We need a 4U rackmount computer chassis for factories and control rooms. Integrators will buy it with fans, filters, supply, front controls and alarm fitted, then add their own backplane, cards and drives. Plan on 3,000 a year at a middle price: solid, but not a showpiece. We have a general sheet-metal and machine shop with welding and paint, and the usual outside suppliers for castings, turned parts, extrusions, mouldings, rubber, plating, powder metal and electronics.

It goes in an EIA-310 rack: 450 mm opening, mounting holes 465.1 mm apart across and 101.6 mm up. Our slides take M4 screws at mid-height, 98, 190, 282 and 374 mm behind the rack rails. Keep within 550 mm behind the rails and 60 mm in front with everything shut. It needs 15 card slots at 20.32 mm pitch, at least ten for full-length PCI or ISA cards, a standard PS/2 supply (150 x 86 x 140 mm, 300 W), two 5.25-inch bays and one 3.5-inch bay at the front, and room for one more 3.5-inch hard disk. Empty of cards and drives it should stay under 15 kg. Loaded, count on 18 kg, and people will pull and carry it by the front.

Rooms reach 40 C and are dusty. With 250 W inside, the air shouldn't warm by more than 15 K, and what the fans draw in must be filtered. Filters get changed from the front with the unit in the rack. The lid and the fans must come out without tools. Switches, USB and drives need to be behind something lockable, and opening it mustn't foul the unit below. Cards and drives must survive 1 G vibration and 10 G shock. It should warn people when a fan stops, the supply fails or it gets too hot.

**Design reasoning**

**Sharing out the depth and the width**

The longest thing inside is a full-length card, about 340.6 mm from the outer face of its bracket. I put the bracket face 455 mm behind the rack rails, so the card's front edge lies at 114.4 mm. Everything that moves or cleans air has to fit ahead of that.

Could the fans go at the back? The inside is 421 mm wide. Fifteen slots take 305 mm and the supply 86 mm, which leaves 30 mm. So the fans go in front of the cards. Three 80 mm fans and two 120 mm fans both need 240 mm of width, but the two larger ones have half as much again of frontal area. I take two 120 x 25 mm fans.

The drives go to the right of the fans. Lying flat, a 5.25-inch drive needs 146 mm plus its cage, about 150 mm. Standing on edge, two of them and a 3.5-inch drive take 117 mm. The difference holds the power switch and alarm reset, so the drives stand on edge. The extra hard disk hangs to the left of the cage, behind those controls. A disk 26.1 mm high has 0.95 mm to spare there. Eleven slots then have a clear run to the front; the last four, on the drives' side, take shorter cards.

**The case**

The body is a U of 1.2 mm galvanised steel with 7 mm rims turned in at the top. Front frame and rear plate are folded pans screwed between its walls. The U weighs about 3.5 kg (0.37 m2 x 1.2 mm x 7.85). In 2 mm sheet it would gain 2.3 kg and take a 13.6 kg chassis past 15 kg. The body, the rear and the inner pieces stay bare zinc, so that they touch metal to metal for earthing; lid, front panel, door and bay covers are mild steel, the ears a stronger one, all powder-coated.

A lid screwed down all round needs a driver, and a hinged one needs headroom. Mine is a 1 mm cover that slides on the rims. Its hemmed front edge tucks 4.5 mm under the top flanges of the panel and door, and two captive thumbscrews clamp its rear flange. Drawn back 5 mm, it lifts off.

The ears are 3 mm steel, notched at mid-height, where the slides run. Each handle is an 18 mm aluminium tube with 2 mm walls, bonded onto die-cast zinc ends. I design for 185 N on the pair. Half of that in the middle of a 138.8 mm bar gives 3.2 N m over 363 mm3, or 9 MPa.

People will also try to carry 18 kg level by the handles. The weight, 177 N, then hangs 0.24 m behind the ears: 21 N m an ear, or 135 N at each handle end, 158 mm apart. That acts 9 mm from the ear's bend, and a quarter of the weight acts 36.5 mm in front: together some 2.8 N m over 37.5 mm3, or 75 MPa. At four times the load, 300 MPa, mild steel would take a set, so the ears are S355MC, which yields at 355. At the same four times, a handle screw pulls 1.2 kN and yields at about 2.8; the bar sees 140 MPa and yields at 170; the zinc spigots see some 70 MPa, a third of their yield.

**A door that stays inside its own four units**

Only the right part of the front needs to open. Hinged at the right, the door would meet the handle, 2.5 mm from its edge. Hinged at the left, it would stand out 248 mm. So it folds down and reaches about 170 mm.

The pivot's place matters. If it lay in the plane of the rails, 12 mm behind the face and 7 mm up, the open door would hang 5 mm below the chassis. I put it 7 mm up and 4.8 mm behind the face. The rounded lower edge then sweeps a radius of 7 mm. At its lowest it is level with the underside, which is still some 0.4 mm inside the height of four rack units.

A tail on each door leaf meets a lug on the frame leaf when the door is level. Someone will lean on it: 100 N at the edge is 17 N m, or 8.5 N m a hinge if it comes in the middle, and at 25 mm from the pivot that is 340 N on each lug; at a corner one hinge takes it all, 680 N. Sintered steel suits these stepped leaves at 6,000 of each a year. A bought quarter-turn wing lock, with a key, swings a cam behind the frame.

**Air, dust and getting at both**

To carry 250 W at 15 K I need 250 / (1.13 x 1,005 x 15), about 15 L/s. Each fan gives 40 L/s in free air. Through vents, foam and vented blanks I estimate 20 L/s in all, which means about 11 K. The front has 425 vents of 5.5 x 3.5 mm, 8,180 mm2. The rear has about 7,000 mm2 in slots and vented blanks; the blanks' 4,500 mm2 goes as cards replace them.

A baffle runs from the fan wall to the inner front, because otherwise the fans would draw their own air back round the side. Leads pass it in a grommet. A lip under the door and a foam strip at the seam narrow the ways round the filters.

The door's filter clips inside the door. The fans' filter lies behind the fixed left panel, and unscrewing that panel would need tools. So the filter runs on two rails: open the door, press its tab, slide it 209 mm to the right, until the tab meets the far edge of the door opening, and lift it out forward.

Both fans sit on one carrier that drops into two upright plastic rails. The rails are the same moulding as the card guides, 13 a chassis. A hook over the guide bracket and one thumbscrew hold it. The hook passes a full-length card by 1 mm.

**Holding cards and drives in a shock**

A bar from wall to wall carries a rubber cushion over each card. PCI and ISA cards differ by about 15 mm in height, so the cushion's groove is off centre and it is turned over to suit.

The cage hangs by a flange on a ledge at the right wall and by a lug at the left front, and rests on a channel on the floor. Four M3 screws from below hold it to that channel, in standoffs pressed into the cage's floor; the case is laid on its side to undo them. With 1 kg in each large bay and two 0.7 kg disks the cage comes to about 4.2 kg, so 10 G upward pulls 410 N, 80 mm to the left of the flange's screws. The left two of the four, 85 mm from these, take some 190 N each. The disk bracket has one screw and a lanced tab in a narrowing window. A 0.7 kg disk at 10 G pulls 69 N, 80 mm behind the screw, so the tab, about 45 mm behind it, sees some 120 N. At 6 mm from its root of 9 x 1.2 mm that is some 330 MPa, more than DX51D can be relied on for: the bracket needs a second screw or a stouter tab.

**Making and buying**

At 3,000 a year most sheet pieces are punched and folded, with inside radii of one thickness and M3 threads in drawn collars. The 45,000 slot blanks earn a progressive die, as do ears, bay blanks and small angles. Handle ends are die-cast with cored walls. Guides and filter frames are moulded in flame-retardant plastic with draft, and foam is die-cut.

Fans, guards, supply, lock, switches, USB sockets, clinch hardware and screws are bought. A small alarm board is to watch the fans' tachometers, the supply and a temperature sensor, and drive lamps and a buzzer.

**Order of assembly**

Ledges, drive support and inner front are welded into the body, then standoffs and controls go in. The front frame follows with its filter and door, then the left panel. Next come the guide bracket, mounting plate, boards, rear plate with slot frame, blanks and supply. The fan carrier, cage, disk bracket and hold-down bar drop in from above, and the cage is also screwed from below. Ears with handles and the cover come last.

**Check against the brief**

- Rack: met. Holes 465.1 x 101.6 mm, front 482 x 177 mm, 429.4 mm over the ear flanges in the 450 mm opening.
- Slide holes: met, as listed, tapped M4.
- Depth: met. 489 mm behind the rails over the thumbscrews; 48.5 mm in front over the handles.
- Slots: met. 15, of which 11 have room for full-length cards. Their guides stand in line with ISA cards; a full-length PCI card fits, but its front edge is not guided: it needs a guide in its own line, or proof in the shock test that socket and cushion hold it.
- Supply and drives: met, but the inner disk must have its middle side holes, as the bracket's holes are 60 mm apart. The buyer is to be asked whether the disks have them; if not, the bracket has to reach the rear ones.
- Mass: met so far, 13.6 kg against 15; the seals and alarm parts to come must fit in the other 1.4.
- Pulling and carrying 18 kg: met for a straight pull, with 185 N on the pair. Missed for carrying it level by the handles alone: the rear needs a hand under it, and a label on the door says so. This stays open until the buyer says whether that will do; if not, it needs grips nearer its middle. With the weight at mid-depth that is 177 N x 0.28 m, some 50 N m, more than two wrists can hold; as people will try, ears, handle ends and their screws are sized for four times that, and a pair is to be proof-loaded at 200 N m before release.
- Warming: about 11 K by estimate with the blanks in. Fifteen cards leave some 2,500 mm2 at the rear besides the supply's outlet; that flow has to be worked out, then tested. In a 40 C room the supply breathes some 51 C, and its maker must say what it gives then.
- Filtered air: missed so far. Both intakes have foam, but the seams are not sealed. Door and filter frames need seals all round, the panel only beside the door, the front frame against the body, and the lid against frame and body ahead of the fans. The lid and the fans' filter must still slide past theirs, and the door's must find a way round the hinges, which stand beside its opening; then to be tested with dust.
- Filters from the front: met.
- Lid and fans without tools: met. Two thumbscrews for the lid, then one for both fans; their leads are unplugged by hand.
- Lockable front: met.
- Unit below: met while its own front is shut. The door's sheet goes no lower than the underside, with next to nothing to spare. The lock's wing dips about 10 mm below it, some 155 mm in front of the rails, clear of a neighbour's handles.
- Vibration and shock: not met yet. The inner disk's bracket needs its second screw or stouter tab; then all is to be tested. With four drives at 10 G upward or sideways, the cage's flange and lug alone would be about at their limit. That is no margin, hence the four screws to the channel on the floor. The screws bear their share easily, but the 1.2 mm floor bows under it, and what flange and lug then still take has to be worked out before the test. I look there first.
- Warnings: not met yet. Bare boards, lamps and leads are laid out; the alarm board's circuit, buzzer and program are still to be designed, then tested. The board is fed by the supply that it watches, so it needs a battery or capacitor to outlast it.
- Price: not costed; to be done before tools are ordered.

The door has no stay and is no shelf. Whether its 1.2 mm sheet gives before the hinges do isn't shown: above the stop their door leaves narrow to 4.5 x 6 mm, which has to be worked out for a load at the corner.

The model that follows has neither the missing seals nor the alarm's working parts yet. Both hold up its release, and so do the cage's sum, the disk's tab, the door's hinges, the air flow with cards in, the buyer's word on carrying and the handles' proof load; the handles come first, because 18 kg can fall on someone.

design.py (build123d, millimetres) builds the pieces and their assembly, and ends with product, the parts list, where each made piece names the folder of its shop programs. Its other words: bodies: what moves as one, the first standing still; joins: how the copies of a body hold; joints: a tree, each at 0 in the pose drawn; after: joints that move first; holds_by: the pair that keeps a setting, or hand, or load; lifts_off: kept on by its weight, or free to be pulled out; stops: copies that meet at the end of a range; cables: drawn only; order: each copy with the way it comes from, and how far; show: about six seconds of the product at work; stands: false if it is held, hung or bolted down; mounted: what a wall, door or bench holds; comes_out: pulls right out; limbs: a latch, tab or flap that bends as part of its piece; carries: the load of its use; yearly: how many are made in a year; spec: the ratings, loads, sizes and flows of such a product. Part 1 of 2:

FILE: design.py
"""4U rackmount industrial computer chassis. x runs across, y rearward from the rack's rails, z up.
Sheet pieces that occur once have their origin on this datum, so that mating holes share one list."""
from itertools import pairwise
from math import radians, sqrt, tan

from build123d import *

CUT, X, Y, Z = Mode.SUBTRACT, Vector(1, 0, 0), Vector(0, 1, 0), Vector(0, 0, 1)
ON_BASE = (Align.CENTER, Align.CENTER, Align.MIN)
UNDER_BASE = (Align.CENTER, Align.CENTER, Align.MAX)

# Sheet and threads
T, THIN, BLANK_T = 1.2, 1, 0.8
BEND = 2 * T  # outside radius; the inside radius is one thickness
COLLAR = 1  # height of a drawn, tapped collar; with the sheet it strips only after its screw has yielded
UNC, UNC_PITCH = 3.5, 0.794  # 6-32, the thread of PC cards and supplies
CLEAR = {3: 3.4, UNC: 4, 4: 4.5}
FLAT_HEAD = {3: (5.5, 3.8), 4: (7.5, 4.5)}  # undercut countersunk heads: top and bottom of the cone
STANDOFF_D, CLINCH_D, FERRULE_D = 4.2, 5.4, 5.5

# Rack front, EIA-310
WIDTH, HEIGHT, RACK_HOLES, RACK_SLOT = 482, 177, (465.1, 101.6), (10, 7)
MID = HEIGHT / 2
EAR_T, EAR_DEPTH, EAR_FLANGE, EAR_NOTCH = 3, 30.5, 143, 65
HANDLE_X, HANDLE_REACH, HANDLE_D, HANDLE_WALL, END_H, ARM_W, SPIGOT_H = 223.5, 36.5, 18, 2, 19, 8.6, 10
END_DRILL, END_TAP, END_CORE, DRAFT, BOND_LINE = 15, 11, 27, 1, 0.1
HANDLE_L = HEIGHT - 2 * (END_H + BOND_LINE)

# Body and cover
WALL, BOTTOM, TOP, REAR, RIM = 211.7, T, 174, 476.4, 7
INSIDE, FLOOR = WALL - T, BOTTOM + T
COVER_X, SKIRT, APRON, HEM, COVER_OPEN = 213.2, 14, 15, 8, 154
COVER_FRONT, FASCIA_LIP = -2.5, 2  # the cover's hem tucks under the top flanges of panel and door
FRAME_TOP, FRAME_DEPTH, PLATE_TOP = 171.6, 19.5, 172.6
THUMB_TRAVEL, THUMB_THREAD, FERRULE_H, FERRULE_THREAD = 6, 4, 5, 1.2

# Panel and door
FACE, SEAM, SEAM_GAP, FASCIA_X, CHAMFER = -12, -36.5, 1, 212, 7
LINING = FACE + T
VENT, VENT_PITCH, VENT_COLUMNS, VENT_TOP = (5.5, 3.5), (8.3, 7), 17, 112
PANEL_X, DOOR_X = -125.3, 87.4
GROOVE_Z, GROOVE_W, GROOVE_H, GROOVE_END = 141.3, 2.5, 2, 201.5
STRIP_Z, STRIP_H, STRIP_END, STRIP_T = 128.8, 17.6, 202.5, 0.5
SEAM_TOP = STRIP_Z + 4  # where the flanges along the seam end
LAMP_X, LAMP_PITCH, LAMP_COUNT, LEAD_PITCH = -116, 16.6, 6, 2.54
BADGE, BADGE_Z = (64.5, 14.3, 0.8), 28.5
CARRY_LABEL, CARRY_LABEL_X = (72, 14.3, 0.3), 162
LOCK_Z, LOCK_D, LOCK_FLATS, LOCK_SQUARE, CAM_T, CAM_REACH = 155.5, 16, 14, 6, 2, 13.5
CAM_Y = T + 0.5
WASHER_T, TOOTHED_T = 0.8, 0.4

# Hinges. The pivot lies so far forward that the door stays inside its own four rack units.
HINGE_XS, PIVOT_Y, PIVOT_Z, PIVOT_D, KNUCKLE = (-23.8, 195.6), -7.2, 7, 3.1, 3.3
DOOR_BOTTOM, DOOR_SILL = 0.7, -5
FRAME_LEAF_W, TAIL_W, SPINE_W, LEAF_GAP, DOOR_LEAF_T = 8, 4, 4.5, 0.2, 6
TAIL_L, TAIL_TIP, STOP_ZS = 28, (-3, 1), (23, 33)  # from the pivot
LEAF_SCREW_ZS, LEAF_STUD_ZS, STUD_SEAT, LEAF_TAP = (8, 39), (42, 62), 6.2, 6  # above the pivot
STUD_X, RIVET_GRIP = -LEAF_GAP - (TAIL_W + SPINE_W) / 2, FRAME_LEAF_W + LEAF_GAP + TAIL_W + SPINE_W
OPENING = (-15, HINGE_XS[1] + LEAF_GAP, 12, 164.5)  # in the frame, behind the door

# Filters
PLASTIC, FOAM_T = 1.6, 6
FAN_FILTER, FAN_FILTER_Z, FILTER_Y, FILTER_NOSE, FILTER_LEAD = (146, 88), 68, T + 0.1, 7, 4
FILTER_RAIL_XS, FILTER_PLAY = (-200, -31), 0.4
DOOR_FILTER, DOOR_FILTER_Z, CLIP_L, CLIP_OFF = (148, 68), 84, 24, 6.5
TRAY_H, CLIP_H, CLIP_T, CLIP_PAD = FOAM_T + PLASTIC, 3, 2.4, 0.3
BARB, BARB_X, BARB_W = 0.8, 8, 6
CLIP_OUT = DOOR_FILTER[1] / 2 + CLIP_OFF - CLIP_PAD
LATCH_X, LATCH_W, LATCH_BARB, LATCH_GRIP, LATCH_SWING, FILTER_TRAVEL = -24, 24, 12, 9, 4, 209

# Cooling: 120 mm fans with holes 105 square
FAN, FAN_T, FAN_HOLES, FAN_PITCH, FAN_SCREW_D = 120, 25, 105, 120.5, 5
CARRIER_X, CARRIER_Y, CARRIER_W, CARRIER_TOP, FAN_Z = -84, 102, 240, 171.4, 91.5
GUARD_WIRE, GUARD_R, GUARD_STEP, GUARD_RINGS = 1.8, 58, 8.3, 7
BRACKET_Y, BRACKET_RIGHT, BRACKET_STEP = 110, 41.3, 69
BAFFLE_TOP, GROMMET_D, GROMMET_BORE, SKID, KEEPER_H = 154, 30, 24, (2.5, 7), 4
MESH, MESH_PITCH = 11, 12.5
GUIDE_L, GUIDE_W, GUIDE_H, GUIDE_GROOVE, GUIDE_Z, PEG = 140, 5.6, 5.5, 2, 90, (2, 1.6)
GUIDE_END, PEG_CATCH = GUIDE_L / 2 - 0.15, -T - 0.25

# Card slots, PCI and ISA
SLOTS, SLOT_PITCH, SLOT_X, SLOT_Y, SHELF, CARD_OFFSET = 15, 20.32, -190, 455, 128.8, 7.1
BLANK_W, BLANK_L, BLANK_RIB, RIB_Z = 18.4, 120, (88, 7, 3, 0.8), -57
BLANK_VENT, BLANK_VENT_ZS = 5, [RIB_Z + 7 * (i - 5.5) for i in range(12)]
SLOT_XS = [SLOT_X + i * SLOT_PITCH for i in range(SLOTS)]
SLOT_SPAN, SLOT_SILL = (-203, 109.5), 18
BOARD_POST, PLATE_Z = 6, BOTTOM + 10 + T
BAR_Y, BAR_W, BAR_Z, NOTCH_Y, NOTCH_D, CUSHION = 345, 38, 154, 27, 6.5, (9, 24.5, 4)
LEDGE_Z, LEDGE_H, CAGE_LEDGE_W, BAR_LEDGE_W = 167.3, 15, 15, 9.5  # the first card passes the bar's ledge

# Drives: two 5.25-inch bays (146 x 41.3) and two 3.5-inch (101.6 x 25.4), on edge
CAGE_Y, CAGE_X, CAGE_TOP, CAGE_BOTTOM, CAGE_FLANGE = (29.4, 165), (104.6, 193), 162, 12.4, 206.7
SMALL_X, SMALL_BOTTOM, SMALL_REAR, LUG_X, LUG_REAR = 77.4, 57.4, 125, 29, 52
BAY_XS, BAY_Y, SMALL_BAY_X, INNER_Y = (126.5, 169.9), 24, 91.5, 22
DRIVE_SLOTS = [(x + dx, y) for x in (115.8, 159.2) for dx in (0, 11.8) for y in (74.5, 153.7)]
DISK_X, DISK_REAR, DISK_WEB_Y = (47.5, 109.4), 131.4, 57.5  # for a disk 26.1 high, SFF-8301
DISK_FRONT = 45.5  # the internal disk takes the room behind this
TAB_X, TAB_Y, TAB_W, TAB_PLAY, TAB_WINDOW = 96.5, 79, 9, 0.15, (12, 15)  # the tab that holds the disk bracket down and keeps it from turning

# PS/2 supply (150 x 86 x 140)
PSU, PSU_X, PSU_Z, PSU_Y = (86, 140, 150), 118, 7, REAR - 2 * T
PSU_HOLES = [(PSU_X + x, PSU_Z + z) for x, z in ((80, 6), (80, 144), (16, 6), (6, 120))]

# Boards and controls
PCB_T = 1.6
ALARM_BOARD, ALARM_HOLES = (100, 50), [(x, y) for x in (-45, 45) for y in (-20, 20)]
LAMP_BOARD, LAMP_HOLES = (120, 17), [(-55, 0), (55, 0)]
SENSOR_BOARD, SENSOR_HOLES = (28, 22), [(4, -6)]
ALARM_PLUGS = {"power": (43, 0), "standby": (32, -8), "sensor": (-44, 0), "lamps": (-24, -20), "card": (1, -20), "switches": (20, -20)}
FAN_PLUGS, LAMP_PLUG, SENSOR_PLUG = [(11 * i, 19) for i in range(-3, 4)], (0, 5.5), (-7.5, 0)
LAMP_XS = [(i - (LAMP_COUNT - 1) / 2) * LAMP_PITCH for i in range(LAMP_COUNT)]
CONTROL_XS, USB_Z, USB_SCREW_PITCH, SERIAL_Z, RESET_Z, POWER_Z = (0, 26, 55), 36, 26, 88, 130, 40


def seats(way, points):
    """Places on a face, with their z along `way`: out of the face, toward a screw's head."""
    return [Plane(point, z_dir=way).location for point in points]


def both_sides(x, points):
    return [seat for side in (-1, 1) for seat in seats(side * X, [(side * x, y, z) for y, z in points])]


def facing(x, y, z):
    """A place whose z points to the front, and whose y points up."""
    return Location((x, y, z), (90, 0, 0))


def behind(places, depth):
    """The same places, `depth` further in and turned to look inward."""
    return [place * Pos(Z=-depth) * Rot(X=180) for place in places]


# Fasteners, each on the face that its head bears on or is flush with
FRONT_SCREWS = both_sides(WALL, [(12, MID + dz) for dz in (-45, 0, 45)])
REAR_SCREWS = both_sides(WALL, [(REAR - 7, 82.5 + dz) for dz in (-62, 0, 62)])
RAIL_HOLES = both_sides(WALL, [(98 + 92 * i, MID) for i in range(4)])  # for telescopic slides, M4
EAR_SCREWS = both_sides(WALL + EAR_T, [(11, MID + dz) for dz in (-60, 60)])
HANDLE_SCREWS = seats(Y, [(x, 0, z) for x in (-HANDLE_X, HANDLE_X) for z in (END_H / 2, HEIGHT - END_H / 2)])
SILL_SCREWS = seats(-Z, [(PANEL_X + dx, 11, 0) for dx in (-60, 60)])
PANEL_SCREWS = seats(Y, [(PANEL_X + dx, T, STRIP_Z) for dx in (-72, 77)])
HINGE_PLACES = [Plane((x, PIVOT_Y, PIVOT_Z), x_dir=Y, z_dir=X).location for x in HINGE_XS]
HINGE_SCREWS = seats(Y, [(x + FRAME_LEAF_W / 2, T, PIVOT_Z + z) for x in HINGE_XS for z in LEAF_SCREW_ZS])
HINGE_STUDS = seats(Y, [(x + STUD_X, LINING, PIVOT_Z + z) for x in HINGE_XS for z in LEAF_STUD_ZS])
BRACKET_FLOOR_SCREWS = seats(-Z, [(CARRIER_X + dx, BRACKET_Y + 9, BOTTOM) for dx in (-100, 0, 100)])
BRACKET_WALL_SCREWS = seats(-X, [(-WALL, 92, z) for z in (30, 110)])
FAN_PLACES = [facing(CARRIER_X + side * FAN_PITCH / 2, CARRIER_Y, FAN_Z) for side in (-1, 1)]
FAN_CORNERS = [fan * corner for fan in FAN_PLACES for corner in GridLocations(FAN_HOLES, FAN_HOLES, 2, 2).locations]
CARRIER_SCREW = facing(CARRIER_X, CARRIER_Y, 159.5)
COVER_SCREWS = seats(Y, [(x, REAR + THIN, 166.5) for x in (-163.5, 163.5)])
SLOT_FRAME_SCREWS = seats(Y, [(-191 + 96 * i, REAR, z) for i in range(4) for z in (10.5, 136)])
CARD_SCREWS = seats(Z, [(x + 9.2, SLOT_Y + 5.1, SHELF + BLANK_T) for x in SLOT_XS])
PSU_SCREWS = seats(Y, [(x, REAR - T, z) for x, z in PSU_HOLES])
PSU_BRACKET_SCREWS = seats(Y, [(x, REAR, z) for x, z in ((128, 161), (196, 161), (114, 20))])
EARTH_SCREW = seats(Y, [(114, REAR + TOOTHED_T, 40)])
PLATE_SCREWS = seats(Z, [(x, y, PLATE_Z) for x, y in ((-148, 423), (51, 423), (41, 228), (-148, 178))])
BOARD_POSTS = seats(Z, [(x, y, PLATE_Z) for x in (-187, -107.5, -7) for y in (215, 443)] + [(74.5, y, PLATE_Z) for y in (288, 443)])
SPARE_POSTS = seats(Z, [(-192.5, 293, PLATE_Z), (-113.5, 280.5, PLATE_Z)])
BAR_SCREWS = seats(Z, [(x, BAR_Y, LEDGE_Z + T) for x in (-204.2, 204.2)])
CAGE_SCREWS = seats(Z, [(201.5, y, LEDGE_Z + T) for y in (45, 151.5)])
BOND_SCREW = seats(Z, [(200, 127, LEDGE_Z + T)])
CAGE_FLOOR_SCREWS = seats(-Z, [(x, y, BOTTOM) for x in (116, 182) for y in (104, 124)])
LUG_SCREW = seats(Z, [(40.5, 41.5, CAGE_TOP)])
DISK_SCREW = seats(Z, [(71.4, 40, CAGE_TOP + T)])
BAY_SCREW_Y, SMALL_SCREW = 37.3, (94, 34.7)
BAY_TOP_SCREWS = seats(Z, [(x, BAY_SCREW_Y, CAGE_TOP) for x in BAY_XS] + [(*SMALL_SCREW, CAGE_TOP)])
BAY_BOTTOM_SCREWS = seats(-Z, [(x, BAY_SCREW_Y, CAGE_BOTTOM) for x in BAY_XS] + [(*SMALL_SCREW, SMALL_BOTTOM)])
USB_SCREWS = seats(-Y, [(x, INNER_Y, USB_Z + side * USB_SCREW_PITCH / 2) for x in CONTROL_XS[:2] for side in (-1, 1)])

# Boards stand on clinch standoffs, whose length counts from the sheet's far face
ALARM_POST, LAMP_POST, SENSOR_POST = 8, 4, 4
ALARM_PLACE = Pos(-88, 51, BOTTOM + ALARM_POST)
LAMP_PLACE = facing(LAMP_X, FACE + LAMP_POST + PCB_T, STRIP_Z)
SENSOR_PLACE = Plane((-WALL + SENSOR_POST, 425, 159), x_dir=Y, z_dir=X).location
ALARM_SCREWS = [ALARM_PLACE * Pos(x, y, PCB_T) for x, y in ALARM_HOLES]
SENSOR_SCREWS = [SENSOR_PLACE * Pos(x, y, PCB_T) for x, y in SENSOR_HOLES]
LAMP_SCREWS = behind([LAMP_PLACE * Pos(x, y) for x, y in LAMP_HOLES], 0)
PLATE_STANDOFFS = [seat * Pos(Z=BOTTOM - PLATE_Z) for seat in PLATE_SCREWS]
ALARM_STANDOFFS = [seat * Pos(Z=-PCB_T - ALARM_POST) for seat in ALARM_SCREWS]
SENSOR_STANDOFFS = [seat * Pos(Z=-PCB_T - SENSOR_POST) for seat in SENSOR_SCREWS]
LAMP_STANDOFFS = [seat * Pos(Z=-PCB_T - LAMP_POST) for seat in LAMP_SCREWS]
PANEL_STANDOFFS = [seat * Pos(Z=FACE - T) for seat in PANEL_SCREWS]
CARRIER_STANDOFF = CARRIER_SCREW * Pos(Z=CARRIER_Y - BRACKET_Y - T)
CAGE_STANDOFFS = [seat * Pos(Z=BOTTOM - CAGE_BOTTOM - T) for seat in CAGE_FLOOR_SCREWS]  # they hang from the cage and end on the drive support

GROMMET_PLACE = Plane((BRACKET_RIGHT, 62, 30), x_dir=Y, z_dir=X).location
GUIDE_XS = [x - CARD_OFFSET for x in SLOT_XS[:11]]
RAIL_XS = [CARRIER_X + side * (CARRIER_W - T) / 2 for side in (-1, 1)]
NOTCHES = {side: [(x + side * CARD_OFFSET, BAR_Y + side * NOTCH_Y) for x in SLOT_XS] for side in (-1, 1)}  # ISA row, PCI row


# ---------------------------------------------------------------- Sheet-metal features, added to the part being built
def across(axis, level):
    """The plane square to an axis; its sketch coordinates are the other two, in order."""
    return {"x": Plane.YZ.offset(level), "y": Plane.XZ.offset(-level), "z": Plane.XY.offset(level)}[axis]


def prism(axis, start, end, sketch, mode=Mode.ADD):
    extrude(across(axis, start) * sketch, end - start, dir={"x": X, "y": Y, "z": Z}[axis], mode=mode)


def block(xs, ys, zs, mode=Mode.ADD):
    with Locations([tuple(sum(span) / 2 for span in (xs, ys, zs))]):
        Box(*(abs(b - a) for a, b in (xs, ys, zs)), mode=mode)


def outline(*corners):
    """A polygon, anticlockwise; a corner's third number is its radius."""
    with BuildSketch() as sketch:
        Polygon(*(corner[:2] for corner in corners), align=None)
        for x, y, radius in (corner for corner in corners if len(corner) == 3):
            fillet(sketch.vertices().sort_by_distance((x, y))[0], radius)
    return sketch.sketch


def pattern(points, shape, *sizes):
    with BuildSketch() as sketch:
        with Locations(points):
            shape(*sizes)
    return sketch.sketch


def fold(axis, start, end, path, t=T, r=None):
    """A folded strip along an axis. `path` follows one face through its sharp corners; the metal lies to its left."""
    r = r or t
    ways = [(Vector(b) - Vector(a)).normalized() for a, b in pairwise(path)]
    face, back = [], []
    for point, a, b in zip(path, ways[:1] + ways, ways + ways[-1:]):
        other = Vector(point) + Z.cross(a + b) * t / (1 + a.dot(b))
        radii = [(), ()] if a == b else [(r + t,), (r,)] if a.cross(b).Z > 0 else [(r,), (r + t,)]
        face.append((*point, *radii[0]))
        back.append((other.X, other.Y, *radii[1]))
    prism(axis, start, end, outline(*face, *reversed(back)))


def pierce(places, d, under=0, t=T):
    """Holes in the sheet whose near face lies `under` below the places."""
    with Locations(places), Locations((0, 0, -under - t / 2)):
        Cylinder(d / 2, t + 2 * COLLAR, mode=CUT)


def tap(places, d=3, under=T, t=T):
    """Tapped collars, drawn away from the screws' heads."""
    with Locations(places), Locations((0, 0, -under)):
        Cylinder((d + t) / 2, t + COLLAR, align=UNDER_BASE)
    pierce(places, d, under, t)


def countersink(places, d=3, t=T):
    head, neck = FLAT_HEAD[d]
    with Locations(places):
        Cone(neck / 2, head / 2, (head - neck) / 2, align=UNDER_BASE, mode=CUT)
    pierce(places, neck, 0, t)


def emboss(place, l, w, r, h, t=T):
    """A rib with a flat top l x w, corners r and walls at 45 degrees; `place` lies on the face that it rises from."""
    for drop, mode in ((0, Mode.ADD), (t, CUT)):
        extrude(place * Pos(Z=-drop) * pattern([(0, 0)], RectangleRounded, l + 2 * h, w + 2 * h, r + h), h, taper=45, mode=mode)


def lance(place, w, l, h, t=T):
    """A tab cut on three sides and stepped up by h, its root on the x axis of `place`."""
    with Locations(place * Pos(0, l / 2, -t / 2)):
        Box(w, l, t, mode=CUT)
    heel = t / 2 * tan(radians(22.5))
    tip = l + h - h * sqrt(2)
    section = outline((heel, -t), (h + heel, h - t), (tip, h - t), (tip, h), (h - heel, h), (-heel, 0), (-heel, -t))
    extrude(place * (Plane.YZ * section), w / 2, both=True)


# Forms: (place, sizes), shared with the punching programs
BODY_EMBOSS = [(Pos(CARRIER_X + dx, CARRIER_Y - SKID[0] - KEEPER_H - 1.6, FLOOR), 24, 4, 1.5, KEEPER_H) for dx in (-60, 60)] + [
    (Pos(PSU_X + PSU[0] / 2, 356, FLOOR), 30, 16, 3, PSU_Z - FLOOR)]  # ramps that seat the fan carrier, rest for the supply
CAGE_LANCES = [(Pos(TAB_X, TAB_Y, CAGE_TOP), TAB_W, 15, 2 * T + 0.1)]
BLANK_EMBOSS = [(Plane((0, -BLANK_T, RIB_Z), x_dir=Z, z_dir=-Y).location, *BLANK_RIB)]


def groove(seam, end):
    """The groove across panel and door fades out just short of their ends"""
    return [(Plane(((seam + end) / 2, LINING, GROOVE_Z), x_dir=X, z_dir=Y).location, abs(end - seam) - 2 * GROOVE_H, GROOVE_W, 1, GROOVE_H)]


PANEL_EMBOSS, DOOR_EMBOSS = groove(SEAM - 1.8, -GROOVE_END), groove(SEAM + 1.8, GROOVE_END)

# ---------------------------------------------------------------- Case
def make_body():
    with BuildPart() as body:
        fold("y", 0, REAR, [(RIM - WALL, TOP), (-WALL, TOP), (-WALL, BOTTOM), (WALL, BOTTOM), (WALL, TOP), (WALL - RIM, TOP)])
        rim = (TOP - T, TOP)
        block((4 - WALL, RIM - WALL), (96, 114), rim, CUT)  # lets the fan carrier pass
        block((CAGE_FLANGE + 0.5, WALL - RIM), (FRAME_DEPTH, CAGE_Y[1] + 3), rim, CUT)  # lets the drive cage pass
        for side in (-1, 1):
            block((side * (WALL - BEND), side * (WALL - RIM)), (BAR_Y - BAR_W / 2, BAR_Y + BAR_W / 2), rim, CUT)  # lets the hold-down bar pass
        countersink(FRONT_SCREWS + REAR_SCREWS + BRACKET_FLOOR_SCREWS + BRACKET_WALL_SCREWS + CAGE_FLOOR_SCREWS)
        pierce(EAR_SCREWS, CLEAR[4], EAR_T)
        pierce(SILL_SCREWS, CLEAR[3], T)
        pierce(PLATE_STANDOFFS + ALARM_STANDOFFS + SENSOR_STANDOFFS, STANDOFF_D, -T)
        tap(RAIL_HOLES, 4, 0)
        for form in BODY_EMBOSS:
            emboss(*form)
    return body.part


def make_cover():
    top, hem_r = TOP + THIN, 1.5 * THIN
    with BuildPart() as cover:
        fold("y", 0, REAR - THIN, [(COVER_X, top - SKIRT), (COVER_X, top), (-COVER_X, top), (-COVER_X, top - SKIRT)], THIN)
        fold("x", 2 * THIN - COVER_X, COVER_X - 2 * THIN, [(REAR + THIN, top - APRON), (REAR + THIN, top), (REAR - 10, top)], THIN)
        with BuildSketch(Plane.YZ):  # the hem stiffens the front edge, between the rims
            with Locations((COVER_FRONT + hem_r, top - hem_r)):
                Circle(hem_r)
                Circle(hem_r - THIN, mode=CUT)
                Rectangle(hem_r, 2 * hem_r, align=(Align.MIN, Align.CENTER), mode=CUT)
            with Locations((COVER_FRONT + hem_r, top - 2 * hem_r)):
                Rectangle(HEM - hem_r, THIN, align=Align.MIN)
            with Locations((COVER_FRONT + hem_r, TOP)):
                Rectangle(HEM - hem_r, THIN, align=Align.MIN)
        extrude(amount=WALL - RIM - 1, both=True)
        pierce(COVER_SCREWS, FERRULE_D, 0, THIN)
    return cover.part


def end_pan(y, way, top, top_depth, side_depth):
    """An end wall of the case, with four flanges that go into the body."""
    sides = [(-INSIDE, y + way * side_depth), (-INSIDE, y), (INSIDE, y), (INSIDE, y + way * side_depth)]
    rails = [(y + way * top_depth, top), (y, top), (y, FLOOR), (y + way * top_depth, FLOOR)]
    fold("z", FLOOR + BEND, top - BEND, sides[::way])
    fold("x", BEND - INSIDE, INSIDE - BEND, rails[::way])

def make_front_frame():
    left, right, sill, lintel = OPENING
    with BuildPart() as frame:
        end_pan(0, 1, FRAME_TOP, FRAME_DEPTH, FRAME_DEPTH)
        block((left, right), (0, T), (sill - 3, lintel), CUT)
        lip_end = HINGE_XS[1] + FRAME_LEAF_W - RIVET_GRIP - 1
        fold("x", left + 1.5, lip_end, [(T, sill - 4), (T, sill), (LINING + 0.5, sill)])  # keeps out dust from under the door
        for x in HINGE_XS:
            block((x - TAIL_W - 0.8, x + LEAF_GAP), (0, 6), (FLOOR, PIVOT_Z + TAIL_L + 0.5), CUT)  # for the hinges' tails
        prism("y", 0, T, pattern([(PANEL_X + dx, FAN_FILTER_Z) for dx in (-36, 36)], Rectangle, 66, 78), CUT)  # air to the fans
        prism("y", 0, T, pattern([(LAMP_X + LAMP_PLUG[0], STRIP_Z + LAMP_PLUG[1])], Rectangle, 28, 7), CUT)  # filled by the indicator plug
        prism("y", 0, T, pattern([(LATCH_X - 1.6, FAN_FILTER_Z)], Rectangle, 4, LATCH_BARB + 3), CUT)  # the filter's catch
        tap(FRONT_SCREWS)
        tap(SILL_SCREWS, under=2 * T)
        pierce(EAR_SCREWS, CLINCH_D, EAR_T + T)
        pierce(PANEL_SCREWS, CLEAR[3])
        countersink(HINGE_SCREWS)
    return frame.part


def serial_port(places):
    """Cut-outs for 9-pin D-sub sockets (IEC 60807, shell E)."""
    with BuildSketch() as sketch:
        with Locations(places):
            Trapezoid(20, 11.4, 80)
            with GridLocations(25, 0, 2, 1):
                Circle(1.6)
    return sketch.sketch


def make_inner_front():
    left, top, face = -33, 167, (INNER_Y, INNER_Y + T)
    tab_top = CAGE_TOP - T
    with BuildPart() as front:
        prism("y", *face, outline((left, FLOOR + BEND), (INSIDE - BEND, FLOOR + BEND), (INSIDE - BEND, top), (62, top), (62, tab_top - BEND), (left, tab_top - BEND)))
        fold("x", left, INSIDE - BEND, [(INNER_Y, 20), (INNER_Y, FLOOR), (INNER_Y + 14, FLOOR)])
        fold("z", FLOOR + BEND, 148, [(195, INNER_Y), (INSIDE, INNER_Y), (INSIDE, INNER_Y + 14)])
        fold("x", LUG_X, DISK_X[0], [(LUG_REAR, tab_top), (INNER_Y, tab_top), (INNER_Y, 140)])
        bay_left, bay_right, bay_top = SMALL_X + 1, CAGE_X[1] - 1, CAGE_TOP - 0.5
        prism("y", *face, outline((CAGE_X[0], CAGE_BOTTOM), (bay_right, CAGE_BOTTOM), (bay_right, bay_top), (bay_left, bay_top), (bay_left, SMALL_BOTTOM), (CAGE_X[0], SMALL_BOTTOM)), CUT)
        prism("y", *face, pattern([(x, USB_Z) for x in CONTROL_XS[:2]], Rectangle, 16, 15), CUT)
        prism("y", *face, serial_port([Location((x, SERIAL_Z), 90) for x in CONTROL_XS[:2]]), CUT)
        prism("y", *face, pattern([(x, RESET_Z) for x in CONTROL_XS], Circle, 3.65), CUT)
        prism("y", *face, pattern([(CONTROL_XS[2], POWER_Z)], Rectangle, 13, 19.2), CUT)
        pierce(USB_SCREWS, CLEAR[3])
        tap(LUG_SCREW)
    return front.part


def make_rear_plate():
    face = (REAR - T, REAR)
    with BuildPart() as plate:
        end_pan(REAR, -1, PLATE_TOP, 10, 13)
        block((SLOT_SPAN[0] + 2, SLOT_SPAN[1] - 2), face, (SLOT_SILL + THIN, SHELF - THIN), CUT)
        block((PSU_X + 1, PSU_X + PSU[0] - 1), face, (PSU_Z + 1.5, PSU_Z + PSU[2] - 1.5), CUT)
        prism("y", *face, pattern([(-192 + 7 * i, 151) for i in range(37)], SlotOverall, 18, 4, 90), CUT)
        prism("y", *face, serial_port([(86, 151)]), CUT)
        tap(REAR_SCREWS)
        tap(COVER_SCREWS, under=THIN)
        tap(EARTH_SCREW, under=TOOTHED_T)
        pierce(SLOT_FRAME_SCREWS, CLEAR[3])
        countersink(PSU_BRACKET_SCREWS)
    return plate.part


def make_ledge(ys, width, places):
    """An angle spot-welded to a wall"""
    with BuildPart() as ledge:
        fold("y", *ys, [(INSIDE, LEDGE_Z - LEDGE_H), (INSIDE, LEDGE_Z), (INSIDE - width, LEDGE_Z)])
        tap(places)
    return ledge.part


def make_cage_ledge():
    return make_ledge((CAGE_Y[0] + 8, CAGE_Y[1] - 5), CAGE_LEDGE_W, CAGE_SCREWS + BOND_SCREW)


def make_bar_ledge():
    return make_ledge((BAR_Y - 16, BAR_Y + 16), BAR_LEDGE_W, BAR_SCREWS[1:])


def make_drive_support():
    with BuildPart() as support:
        fold("x", CAGE_X[0] + 5, CAGE_X[1] - 5, [(94, CAGE_BOTTOM), (94, FLOOR), (134, FLOOR), (134, CAGE_BOTTOM)])
        pierce(CAGE_FLOOR_SCREWS, CLEAR[3], T)
    return support.part


# ---------------------------------------------------------------- Ears and handles
def make_ear():
    """The right ear about its mid-height; turned over, it is the left one."""
    tip, half, r, here = WIDTH / 2, EAR_FLANGE / 2, 2.5, Pos(Z=-MID)
    root = WALL + EAR_T + r
    with BuildPart() as ear:
        fold("z", -half, half, [(WALL, 2 * EAR_T), (WALL, -EAR_T), (tip - 5, -EAR_T)], EAR_T, r)
        prism("y", -EAR_T, 0, outline((root, -MID), (tip, -MID, 4), (tip, MID, 4), (root, MID)))
        notch = EAR_NOTCH / 2
        prism("x", WALL, WALL + EAR_T, outline((EAR_T, -half), (EAR_DEPTH, -half, 4), (EAR_DEPTH, -notch, 4), (12, -notch), (12, notch), (EAR_DEPTH, notch, 4), (EAR_DEPTH, half, 4), (EAR_T, half)))
        prism("x", WALL, WALL + EAR_T, pattern([(12, 0)], Circle, 3.5), CUT)  # clears the front frame's middle screw
        prism("y", -EAR_T, 0, pattern([(RACK_HOLES[0] / 2, side * RACK_HOLES[1] / 2) for side in (-1, 1)], SlotOverall, *RACK_SLOT), CUT)
        countersink([here * seat for seat in EAR_SCREWS[2:] + HANDLE_SCREWS[2:]], 4, EAR_T)
    return ear.part


def make_handle_end():
    """About the bar's axis, standing on the face that meets the bar; the arm points to the ear."""
    back = Plane((0, HANDLE_REACH, END_H / 2), x_dir=X, z_dir=-Y)
    with BuildPart() as end:
        with BuildSketch():
            Circle(HANDLE_D / 2)
            Rectangle(ARM_W, HANDLE_REACH + 2, align=(Align.CENTER, Align.MIN))
        extrude(amount=END_H, taper=0.7)
        split(bisect_by=back)
        chamfer(end.faces().sort_by(Axis.Z)[-1].edges().sort_by(Axis.Y)[:-1], 0.7)
        extrude(Face(Wire.make_circle(HANDLE_D / 2 - HANDLE_WALL - BOND_LINE)), -SPIGOT_H, taper=DRAFT)  # spigot, bonded in the bar
        with Locations((0, 0, -SPIGOT_H)):
            Cone(5.2, 4.4, SPIGOT_H + END_H - 2.5, align=ON_BASE, mode=CUT)  # cored
        with Locations(back):
            with GridLocations(0, 12, 1, 2):
                Cone(2, 1.4, END_CORE, align=ON_BASE, mode=CUT)  # cored
            Cylinder(2, END_TAP, align=ON_BASE, mode=CUT)  # M4
            Cylinder(1.65, END_DRILL, align=ON_BASE, mode=CUT)
    return end.part


def make_handle_bar():
    with BuildPart() as bar:
        Cylinder(HANDLE_D / 2, HANDLE_L, align=ON_BASE)
        Cylinder(HANDLE_D / 2 - HANDLE_WALL, HANDLE_L, align=ON_BASE, mode=CUT)
    return bar.part


# ---------------------------------------------------------------- Panel, door, lock and hinges
def fascia(seam, bottom, sill):
    """The folded shell of the door, or of the left panel before it is mirrored."""
    knee = FASCIA_X - CHAMFER
    flat_end = knee - BEND * tan(radians(22.5))
    fold("x", seam + BEND, flat_end, [(FASCIA_LIP, HEIGHT), (FACE, HEIGHT), (FACE, bottom), (sill, bottom)])
    fold("x", seam, seam + BEND, [(FASCIA_LIP, HEIGHT), (FACE, HEIGHT), (FACE, SEAM_TOP + T)])
    fold("z", bottom + BEND, HEIGHT - BEND, [(knee - 10, FACE), (knee, FACE), (FASCIA_X, FACE + CHAMFER), (FASCIA_X, -0.8)])
    fold("z", bottom + BEND, SEAM_TOP, [(seam, 0), (seam, FACE), (seam + 10, FACE)])
    block((seam, seam + BEND + 1), (FACE, LINING), (SEAM_TOP, SEAM_TOP + T), CUT)  # bend relief under the strip
    prism("z", HEIGHT - T, HEIGHT, outline((flat_end, FACE + BEND), (knee + BEND, FACE + BEND), (FASCIA_X, FACE + CHAMFER), (FASCIA_X, FASCIA_LIP), (flat_end, FASCIA_LIP)))


def vents(x, top, rows):
    """Puts a perforated field in place of the plain sheet."""
    grid = GridLocations(*VENT_PITCH, VENT_COLUMNS, rows).local_locations
    field = Wire.make_rect(VENT_COLUMNS * VENT_PITCH[0], rows * VENT_PITCH[1])
    middle = Pos(x, top - (rows - 1) * VENT_PITCH[1] / 2)
    prism("y", FACE, LINING, middle * Face(field), CUT)
    prism("y", FACE, LINING, middle * Face(field, [place * Wire.make_rect(*VENT) for place in grid]))


def make_left_panel():
    with BuildPart() as panel:
        fascia(SEAM_GAP / 2 - SEAM, 0, FRAME_DEPTH)  # its bottom flange runs on under the floor
        mirror(about=Plane.YZ, mode=Mode.REPLACE)
        for form in PANEL_EMBOSS:
            emboss(*form)
        prism("y", FACE, LINING, pattern([(LAMP_X + x, STRIP_Z) for x in LAMP_XS], Circle, 1.7), CUT)
        pierce(PANEL_STANDOFFS + LAMP_STANDOFFS, STANDOFF_D, -T)
        countersink(SILL_SCREWS)
        vents(PANEL_X, 158.2, 2)
        vents(PANEL_X, VENT_TOP, 14)
    return panel.part


def lock_section(play=0):
    """The M16 cam-lock barrel with its two flats."""
    with BuildSketch() as sketch:
        Circle((LOCK_D + play) / 2)
        Rectangle(LOCK_FLATS + play, 2 * LOCK_D, mode=Mode.INTERSECT)
    return sketch.sketch


def make_door():
    with BuildPart() as door:
        fascia(SEAM + SEAM_GAP / 2, DOOR_BOTTOM, DOOR_SILL)
        block((SEAM, FASCIA_X), (-2, 0), (0, PIVOT_Z + 1), CUT)  # room to swing
        for form in DOOR_EMBOSS:
            emboss(*form)
        prism("y", FACE, LINING, Pos(DOOR_X, LOCK_Z) * lock_section(0.3), CUT)
        vents(DOOR_X, VENT_TOP, 9)
    return door.part


def make_lamp_strip():
    with BuildPart() as strip:
        block((-STRIP_END - LAMP_X, SEAM - SEAM_GAP / 2 - LAMP_X), (-STRIP_H / 2, STRIP_H / 2), (0, STRIP_T))
        prism("z", 0, STRIP_T, pattern([(x, 0) for x in LAMP_XS], Circle, 1.7), CUT)
    return strip.part


def make_door_strip():
    with BuildPart() as strip:
        block((SEAM + SEAM_GAP / 2 - DOOR_X, STRIP_END - DOOR_X), (-STRIP_H / 2, STRIP_H / 2), (0, STRIP_T))
    return strip.part


def make_badge():
    with BuildPart() as badge:
        with BuildSketch():
            RectangleRounded(*BADGE[:2], 0.8)
        extrude(amount=BADGE[2])
    return badge.part


def make_carry_label():
    """Printed film: 18 kg, carry with a hand under the rear"""
    with BuildPart() as label:
        Box(*CARRY_LABEL, align=ON_BASE)
    return label.part


def make_frame_leaf():
    """About the pivot, which runs along z; x points to the frame. The lug on its side is the door's stop"""
    back, top = -PIVOT_Y, LEAF_SCREW_ZS[1] + 5
    with BuildPart() as leaf:
        post = outline((-KNUCKLE, 0), (KNUCKLE, 0), (4.5, 3), (back, 3), (back, top, 1), (-KNUCKLE, top, 1))
        prism("z", 0, FRAME_LEAF_W, post + pattern([(0, 0)], Circle, KNUCKLE) - pattern([(0, 0)], Circle, PIVOT_D / 2))
        block((-KNUCKLE, -TAIL_TIP[1]), STOP_ZS, (LEAF_GAP - TAIL_W, 0))
        with Locations(seats(X, [(back, y, FRAME_LEAF_W / 2) for y in LEAF_SCREW_ZS])):
            CounterBoreHole(1.25, 1.5, LEAF_TAP, back + KNUCKLE)  # M3
    return leaf.part


def make_door_leaf():
    """About the same pivot. Its tail lies behind the frame while the door is shut, and stands against the stop when it is level"""
    face, top, (low, high) = LINING - PIVOT_Y, LEAF_STUD_ZS[1] + 5, TAIL_TIP
    back, side, past_stop = face + DOOR_LEAF_T, -LEAF_GAP - TAIL_W, STOP_ZS[1] + 1.5
    heel, pad = [(face, face), (3, face)], [(back, top, 1), (face, top, 1)]
    with BuildPart() as leaf:
        prism("z", side - SPINE_W, side, outline(*heel, (6, low), (6, past_stop - 6), (back, past_stop + 1.5), *pad))
        prism("z", side, -LEAF_GAP, outline(*heel, (6, low), (TAIL_L, low, 1), (TAIL_L, high), (STOP_ZS[0] - 1, high), (face, 16)))
        prism("z", side, -LEAF_GAP, outline((face, past_stop + 1.5), (back, past_stop + 1.5), *pad))
        prism("z", side - SPINE_W, 0, pattern([(0, 0)], Circle, PIVOT_D / 2), CUT)
        with Locations(seats(-X, [(face, y, STUD_X) for y in LEAF_STUD_ZS])):  # countersunk for the studs' weld flanges
            CounterSinkHole(CLEAR[3] / 2, STUD_SEAT / 2, DOOR_LEAF_T, 90)
    return leaf.part


def make_lock_cam():
    with BuildPart() as cam:
        prism("z", 0, CAM_T, outline((-6.5, -6.5, 3), (6.5, -6.5, 3), (6.5, CAM_REACH, 5), (-6.5, CAM_REACH, 5)))
        prism("z", 0, CAM_T, pattern([(0, 0)], Rectangle, LOCK_SQUARE + 0.1, LOCK_SQUARE + 0.1), CUT)
    return cam.part


# ---------------------------------------------------------------- Filters
def filter_tray(size):
    """A tray for the foam, open at z = 0, with a lattice of six windows for a back."""
    l, w = size
    extrude(pattern([(0, 0)], Rectangle, l, w), TRAY_H, taper=DRAFT)
    extrude(pattern([(0, 0)], Rectangle, l - 2 * PLASTIC, w - 2 * PLASTIC), FOAM_T, taper=DRAFT, mode=CUT)
    pitch = ((l - 6) / 3, (w - 6) / 2)
    prism("z", FOAM_T, TRAY_H, pattern(GridLocations(*pitch, 3, 2).local_locations, Rectangle, pitch[0] - 3, pitch[1] - 3), CUT)


def make_fan_filter_frame():
    """Slides between two rails, led in by the tapered skids at +x. Its tongue points to -x, with a barb and a finger tab."""
    l, w = FAN_FILTER
    barb, tab, tip = PANEL_X - LATCH_X, PANEL_X - OPENING[0], l / 2 + FILTER_NOSE
    skid = [(l / 2 - 1, w / 2 - 2), (tip, w / 2 - FILTER_LEAD - 2), (tip, w / 2 - FILTER_LEAD), (l / 2, w / 2), (l / 2 - 1, w / 2)]
    with BuildPart() as frame:
        filter_tray(FAN_FILTER)
        for side in (-1, 1):
            extrude(outline(*[(x, side * y) for x, y in skid][::side]), TRAY_H, taper=DRAFT)
        prism("y", -w / 2, w / 2, outline((l / 2 - 1, TRAY_H), (tip, TRAY_H - FILTER_LEAD), (tip, TRAY_H)), CUT)
        block((1 - l / 2, tab - PLASTIC), (-LATCH_W / 2, LATCH_W / 2), (0, PLASTIC))
        extrude(pattern([(tab - PLASTIC / 2, 0)], Rectangle, PLASTIC, LATCH_W), -LATCH_GRIP, taper=DRAFT)
        prism("y", -LATCH_BARB / 2, LATCH_BARB / 2, outline((barb, 0), (barb, -T), (barb + 0.6, -T), (barb + 3, 0)))
    return frame.part

def make_filter_rail():
    """A Z section spot-welded behind the front frame, about the edge that the filter runs on."""
    half, depth = (FILTER_RAIL_XS[1] - FILTER_RAIL_XS[0]) / 2, TRAY_H + 1.5 * FILTER_PLAY
    with BuildPart() as rail:
        fold("x", -half, half, [(depth, 5.5), (depth, 0), (0, 0), (0, -12)], THIN)
    return rail.part


def make_door_filter_cover():
    """A clip arm stands off each long wall. Its root locates the cover between the door's catches, and the tab on its free end is pressed to let go."""
    arm, reach = (TRAY_H - CLIP_H, TRAY_H), CLIP_OUT + CLIP_PAD + BARB
    barb = [(CLIP_OUT, TRAY_H - CLIP_H), (reach, TRAY_H - 0.6), (reach, TRAY_H), (CLIP_OUT, TRAY_H)]
    with BuildPart() as cover:
        filter_tray(DOOR_FILTER)
        for side in (-1, 1):
            x = side * BARB_X
            block((-CLIP_L, CLIP_L), (side * (CLIP_OUT - CLIP_T), side * CLIP_OUT), arm)
            block((x - 5.5, x + 5.5), (side * CLIP_OUT, side * (CLIP_OUT + CLIP_PAD)), arm)  # bears on the catch
            block((-side * CLIP_L, side * (3 - CLIP_L)), (side * (DOOR_FILTER[1] / 2 - 1), side * CLIP_OUT), arm)
            prism("x", x - BARB_W / 2, x + BARB_W / 2, outline(*[(side * y, z) for y, z in barb][::side]))
            extrude(Pos(Z=TRAY_H) * pattern([(side * (CLIP_L - 4), side * (CLIP_OUT - CLIP_T / 2))], Rectangle, 8, CLIP_T), 5, taper=DRAFT)
    return cover.part


def make_filter_catch():
    """An angle spot-welded inside the door, about the foot of its standing leg."""
    window = BARB_W / 2 + 0.4
    with BuildPart() as catch:
        fold("x", -CLIP_L - 2, BARB_X + window + 2.6, [(0, TRAY_H + 2.4), (0, 0), (11.5, 0)])
        block((BARB_X - window, BARB_X + window), (0, T), (TRAY_H - CLIP_H - 0.2, TRAY_H + 0.4), CUT)
    return catch.part


def make_foam(size):
    """Cut 1 mm larger than its tray, so that it stays in and no air passes its edge."""
    with BuildPart() as foam:
        Box(size[0] - 2 * PLASTIC + 1, size[1] - 2 * PLASTIC + 1, FOAM_T, align=ON_BASE)
    return foam.part


def make_fan_foam():
    return make_foam(FAN_FILTER)


def make_door_foam():
    return make_foam(DOOR_FILTER)


def make_seam_foam():
    """Stands on edge above the panel's seam flange, squeezed 1 mm by the frame: it parts the unfiltered air from that behind the door."""
    with BuildPart() as foam:
        Box(1 - LINING, FRAME_TOP - SEAM_TOP, FOAM_T, align=Align.MIN)
    return foam.part

# ---------------------------------------------------------------- Fan unit and card guides
def make_fan_carrier():
    left, right = CARRIER_X - CARRIER_W / 2, CARRIER_X + CARRIER_W / 2
    edge = BRACKET_Y - PLASTIC - 0.3  # in the rails' grooves
    lip, knee = BRACKET_Y + T + BEND - 0.2, FLOOR + 0.8 + SKID[1]
    with BuildPart() as carrier:
        fold("z", knee + 1, CARRIER_TOP - BEND, [(left, edge), (left, CARRIER_Y), (right, CARRIER_Y), (right, edge)])
        hook = [(lip, CARRIER_TOP - 5.5), (lip, CARRIER_TOP)]  # drops over the guide bracket and lets a full-length card (PICMG 1.0, ISA) pass
        skid = [(CARRIER_Y, knee), (CARRIER_Y - SKID[0], knee - SKID[1])]  # rides over the standoff, and ends behind the floor's ramps
        fold("x", left + BEND, right - BEND, [*hook, (CARRIER_Y, CARRIER_TOP), *skid])
        mesh = [hole.position for hole in GridLocations(MESH_PITCH, MESH_PITCH, 8, 8).local_locations if hole.position.length < 54]
        holes = [(fan.position.X + hole.X, FAN_Z + hole.Y) for fan in FAN_PLACES for hole in mesh]
        prism("y", CARRIER_Y, CARRIER_Y + T, pattern(holes, Rectangle, MESH, MESH), CUT)  # keeps fingers from the rotors
        pierce(FAN_CORNERS, FAN_SCREW_D + 0.3)
        pierce([CARRIER_SCREW], FERRULE_D)
    return carrier.part


def make_guide_bracket():
    face, top = (BRACKET_Y, BRACKET_Y + T), CARRIER_TOP - T
    with BuildPart() as bracket:
        fold("z", FLOOR + BEND, top, [(BRACKET_RIGHT, BRACKET_STEP), (BRACKET_RIGHT, face[1]), (-INSIDE, face[1]), (-INSIDE, 83)])
        block((BRACKET_RIGHT - T, BRACKET_RIGHT), (INNER_Y + T + 0.5, BRACKET_STEP), (FLOOR + BEND, BAFFLE_TOP))  # keeps the air from circling back to the fans
        pierce([GROMMET_PLACE], GROMMET_D)
        fold("x", BEND - INSIDE, BRACKET_RIGHT - BEND, [(BRACKET_Y, 20), (BRACKET_Y, FLOOR), (BRACKET_Y + 15, FLOOR)])
        block((RAIL_XS[0] + 5, RAIL_XS[1] - 5), face, (GUIDE_Z - 57, GUIDE_Z + 57), CUT)
        slot = PEG[1] + 1.2
        pegs = [(x, GUIDE_Z + side * (GUIDE_L - slot) / 2) for x in GUIDE_XS + RAIL_XS for side in (-1, 1)]
        prism("y", *face, pattern(pegs, Rectangle, PEG[0] + 0.2, slot), CUT)
        tap(BRACKET_FLOOR_SCREWS + BRACKET_WALL_SCREWS)
        pierce([CARRIER_STANDOFF], STANDOFF_D, -T)
        pierce(RAIL_HOLES[:1], 8, T)  # clears a slide's screw
    return bracket.part


def make_card_guide():
    """Along y, on z = 0. It is bowed to snap its end hooks in; two more are the fan carrier's rails"""
    end, catch = GUIDE_END, PEG_CATCH
    with BuildPart() as guide:
        extrude(pattern([(0, 0)], Rectangle, GUIDE_W, 2 * end), GUIDE_H, taper=DRAFT)
        slot, flare, lead = GUIDE_GROOVE / 2, GUIDE_GROOVE / 2 + 0.7, end - 5
        side = [(flare, -end - 1), (slot, -lead), (slot, lead), (flare, end + 1)]
        extrude(Pos(Z=PLASTIC) * outline(*side, *[(-x, -y) for x, y in side]), GUIDE_H, taper=-DRAFT, mode=CUT)
        hook = [(end - PEG[1], 0), (end - PEG[1], -4), (end - 0.4, -4), (end + 0.9, catch - 0.4), (end + 0.9, catch), (end, catch), (end, 0)]
        for way in (-1, 1):
            prism("x", -PEG[0] / 2, PEG[0] / 2, outline(*[(way * y, z) for y, z in hook][::way]))
    return guide.part


# ---------------------------------------------------------------- Card cage and supply
def make_slot_frame():
    (left, right), back, r = SLOT_SPAN, REAR - T, 0.8
    bend = THIN + r
    with BuildPart() as frame:
        fold("x", left + bend, right - bend, [(back - THIN, 141), (back - THIN, SHELF), (SLOT_Y, SHELF), (SLOT_Y, SLOT_SILL), (back - THIN, SLOT_SILL), (back - THIN, FLOOR + BEND + 0.4)], THIN, r)
        fold("z", SLOT_SILL + bend, SHELF - bend, [(left, back), (left, SLOT_Y), (right, SLOT_Y), (right, back)], THIN, r)
        prism("y", SLOT_Y, SLOT_Y + THIN, pattern([(x, 73.5) for x in SLOT_XS], Rectangle, 13, 98), CUT)
        tap(SLOT_FRAME_SCREWS, t=THIN)
        tap(CARD_SCREWS, UNC, BLANK_T, THIN)
    return frame.part


def make_slot_blank():
    """A PCI bracket, about the edge of the shelf that it hangs on."""
    half, screw = BLANK_W / 2, (9.2, 5.1)
    with BuildPart() as blank:
        fold("x", -6.5, half, [(10.6, BLANK_T), (-BLANK_T, BLANK_T), (-BLANK_T, -6)], BLANK_T)
        side = [(5.1, -BLANK_L), (5.1, 7.3 - BLANK_L), (half, 11.4 - BLANK_L), (half, -4)]
        prism("y", -BLANK_T, 0, outline(*side, *[(-x, z) for x, z in reversed(side)]))
        block((half, 12.4), (BLANK_T, 10.6), (0, BLANK_T))
        prism("z", 0, BLANK_T, pattern([(screw[0] + 3, screw[1])], SlotOverall, 6 + 4.4, 4.4), CUT)
        for form in BLANK_EMBOSS:
            emboss(*form, BLANK_T)
        prism("y", -3, 0, pattern([(0, z) for z in BLANK_VENT_ZS], Rectangle, BLANK_VENT, BLANK_VENT), CUT)  # exhaust
    return blank.part


def make_mounting_plate():
    left, right, front, step, rear = -209, 108, BRACKET_Y + 16, 238, SLOT_Y + 7
    with BuildPart() as plate:
        prism("z", PLATE_Z - T, PLATE_Z, outline((left + BEND, front), (-16, front), (-16, 148), (15, 148), (15, 208), (84, 208), (84, step), (right - BEND, step), (right - BEND, rear), (left + BEND, rear)))
        fold("y", front, rear, [(left + 10, PLATE_Z), (left, PLATE_Z), (left, FLOOR)])
        fold("y", step, rear, [(right, FLOOR), (right, PLATE_Z), (right - 10, PLATE_Z)])
        prism("z", PLATE_Z - T, PLATE_Z, pattern([(x, SLOT_Y - BLANK_T / 2) for x in SLOT_XS], Rectangle, 11, 1.6), CUT)  # for the brackets' tongues
        pierce(PLATE_SCREWS, CLEAR[3])
        tap(BOARD_POSTS + SPARE_POSTS, under=0)
    return plate.part


def make_hold_down_bar():
    top, front, rear, end = LEDGE_Z + T, BAR_Y - BAR_W / 2, BAR_Y + BAR_W / 2, WALL - BEND - 0.8
    lip, step, half, shallow = NOTCH_Y + 5.5, 110, 203, PSU_Z + PSU[2] + 2
    with BuildPart() as bar:
        fold("x", -half, step, [(BAR_Y + lip, BAR_Z), (rear, BAR_Z), (rear, top), (front, top), (front, BAR_Z), (BAR_Y - lip, BAR_Z)])
        fold("x", step, half, [(rear, shallow), (rear, top), (front, top), (front, shallow)])  # a channel over the supply
        block((-end, end), (front + BEND, rear - BEND), (LEDGE_Z, top))
        for side, centres in NOTCHES.items():
            keyholes = pattern(centres, Circle, NOTCH_D / 2) + pattern([(x, y + side * 4) for x, y in centres], Rectangle, NOTCH_D - 1, 8)
            prism("z", BAR_Z - T, BAR_Z, keyholes, CUT)
        pierce(BAR_SCREWS, CLEAR[3])
    return bar.part


def make_cushion():
    """Its groove is off centre: this way up it presses on PCI cards (107 high), the other way on ISA cards (122)."""
    d, length, short = CUSHION
    with BuildPart() as cushion:
        with BuildSketch(Plane.XZ):
            add(outline((0, short - length), (d / 2, short - length, 1), (d / 2, -T), (NOTCH_D / 2, -T), (NOTCH_D / 2, 0), (d / 2, 0), (d / 2, short, 1), (0, short)))
        revolve(axis=Axis.Z)
    return cushion.part


def make_supply_bracket():
    left, right, low, high = PSU_X - 8, PSU_X + PSU[0] + 0.5, PSU_Z - 2, PSU_Z + PSU[2] + 9
    face = (PSU_Y, PSU_Y + T)
    with BuildPart() as bracket:
        prism("y", *face, outline((left, low), (right, low), (right, high), (171, high), (171, high - 6), (156, high - 6), (156, high), (left, high), (left, 48), (PSU_X, 48), (PSU_X, 32), (left, 32)))
        prism("y", *face, outline((124, 20), (200, 20), (200, 144), (131, 144), (131, 120), (124, 120)), CUT)
        pierce(PSU_SCREWS, CLEAR[UNC])
        tap(PSU_BRACKET_SCREWS)
    return bracket.part


# ---------------------------------------------------------------- Drive cage
def make_cage_tray():
    left, right = CAGE_X
    wall = [(left, CAGE_BOTTOM), (right, CAGE_BOTTOM), (right, LEDGE_Z), (CAGE_FLANGE, LEDGE_Z)]
    with BuildPart() as tray:
        fold("y", CAGE_Y[0], SMALL_REAR, [(SMALL_X, SMALL_BOTTOM + 14), (SMALL_X, SMALL_BOTTOM), (left, SMALL_BOTTOM), *wall])
        fold("y", SMALL_REAR, CAGE_Y[1], [(left, SMALL_BOTTOM - T), *wall])
        prism("z", CAGE_BOTTOM, CAGE_BOTTOM + T, pattern(DRIVE_SLOTS, SlotOverall, 13, 4, 90), CUT)
        prism("z", SMALL_BOTTOM, SMALL_BOTTOM + T, pattern([(84, y) for y in (48.5, 108.5)], Circle, CLEAR[3] / 2), CUT)
        prism("z", LEDGE_Z, LEDGE_Z + T, pattern([(200, y) for y in (62.5, 137.7)], Circle, 2), CUT)
        countersink(CAGE_SCREWS)
        pierce(BOND_SCREW, CLEAR[3])
        pierce(BAY_BOTTOM_SCREWS, CLEAR[UNC])
        pierce(CAGE_STANDOFFS, STANDOFF_D, -T)
    return tray.part
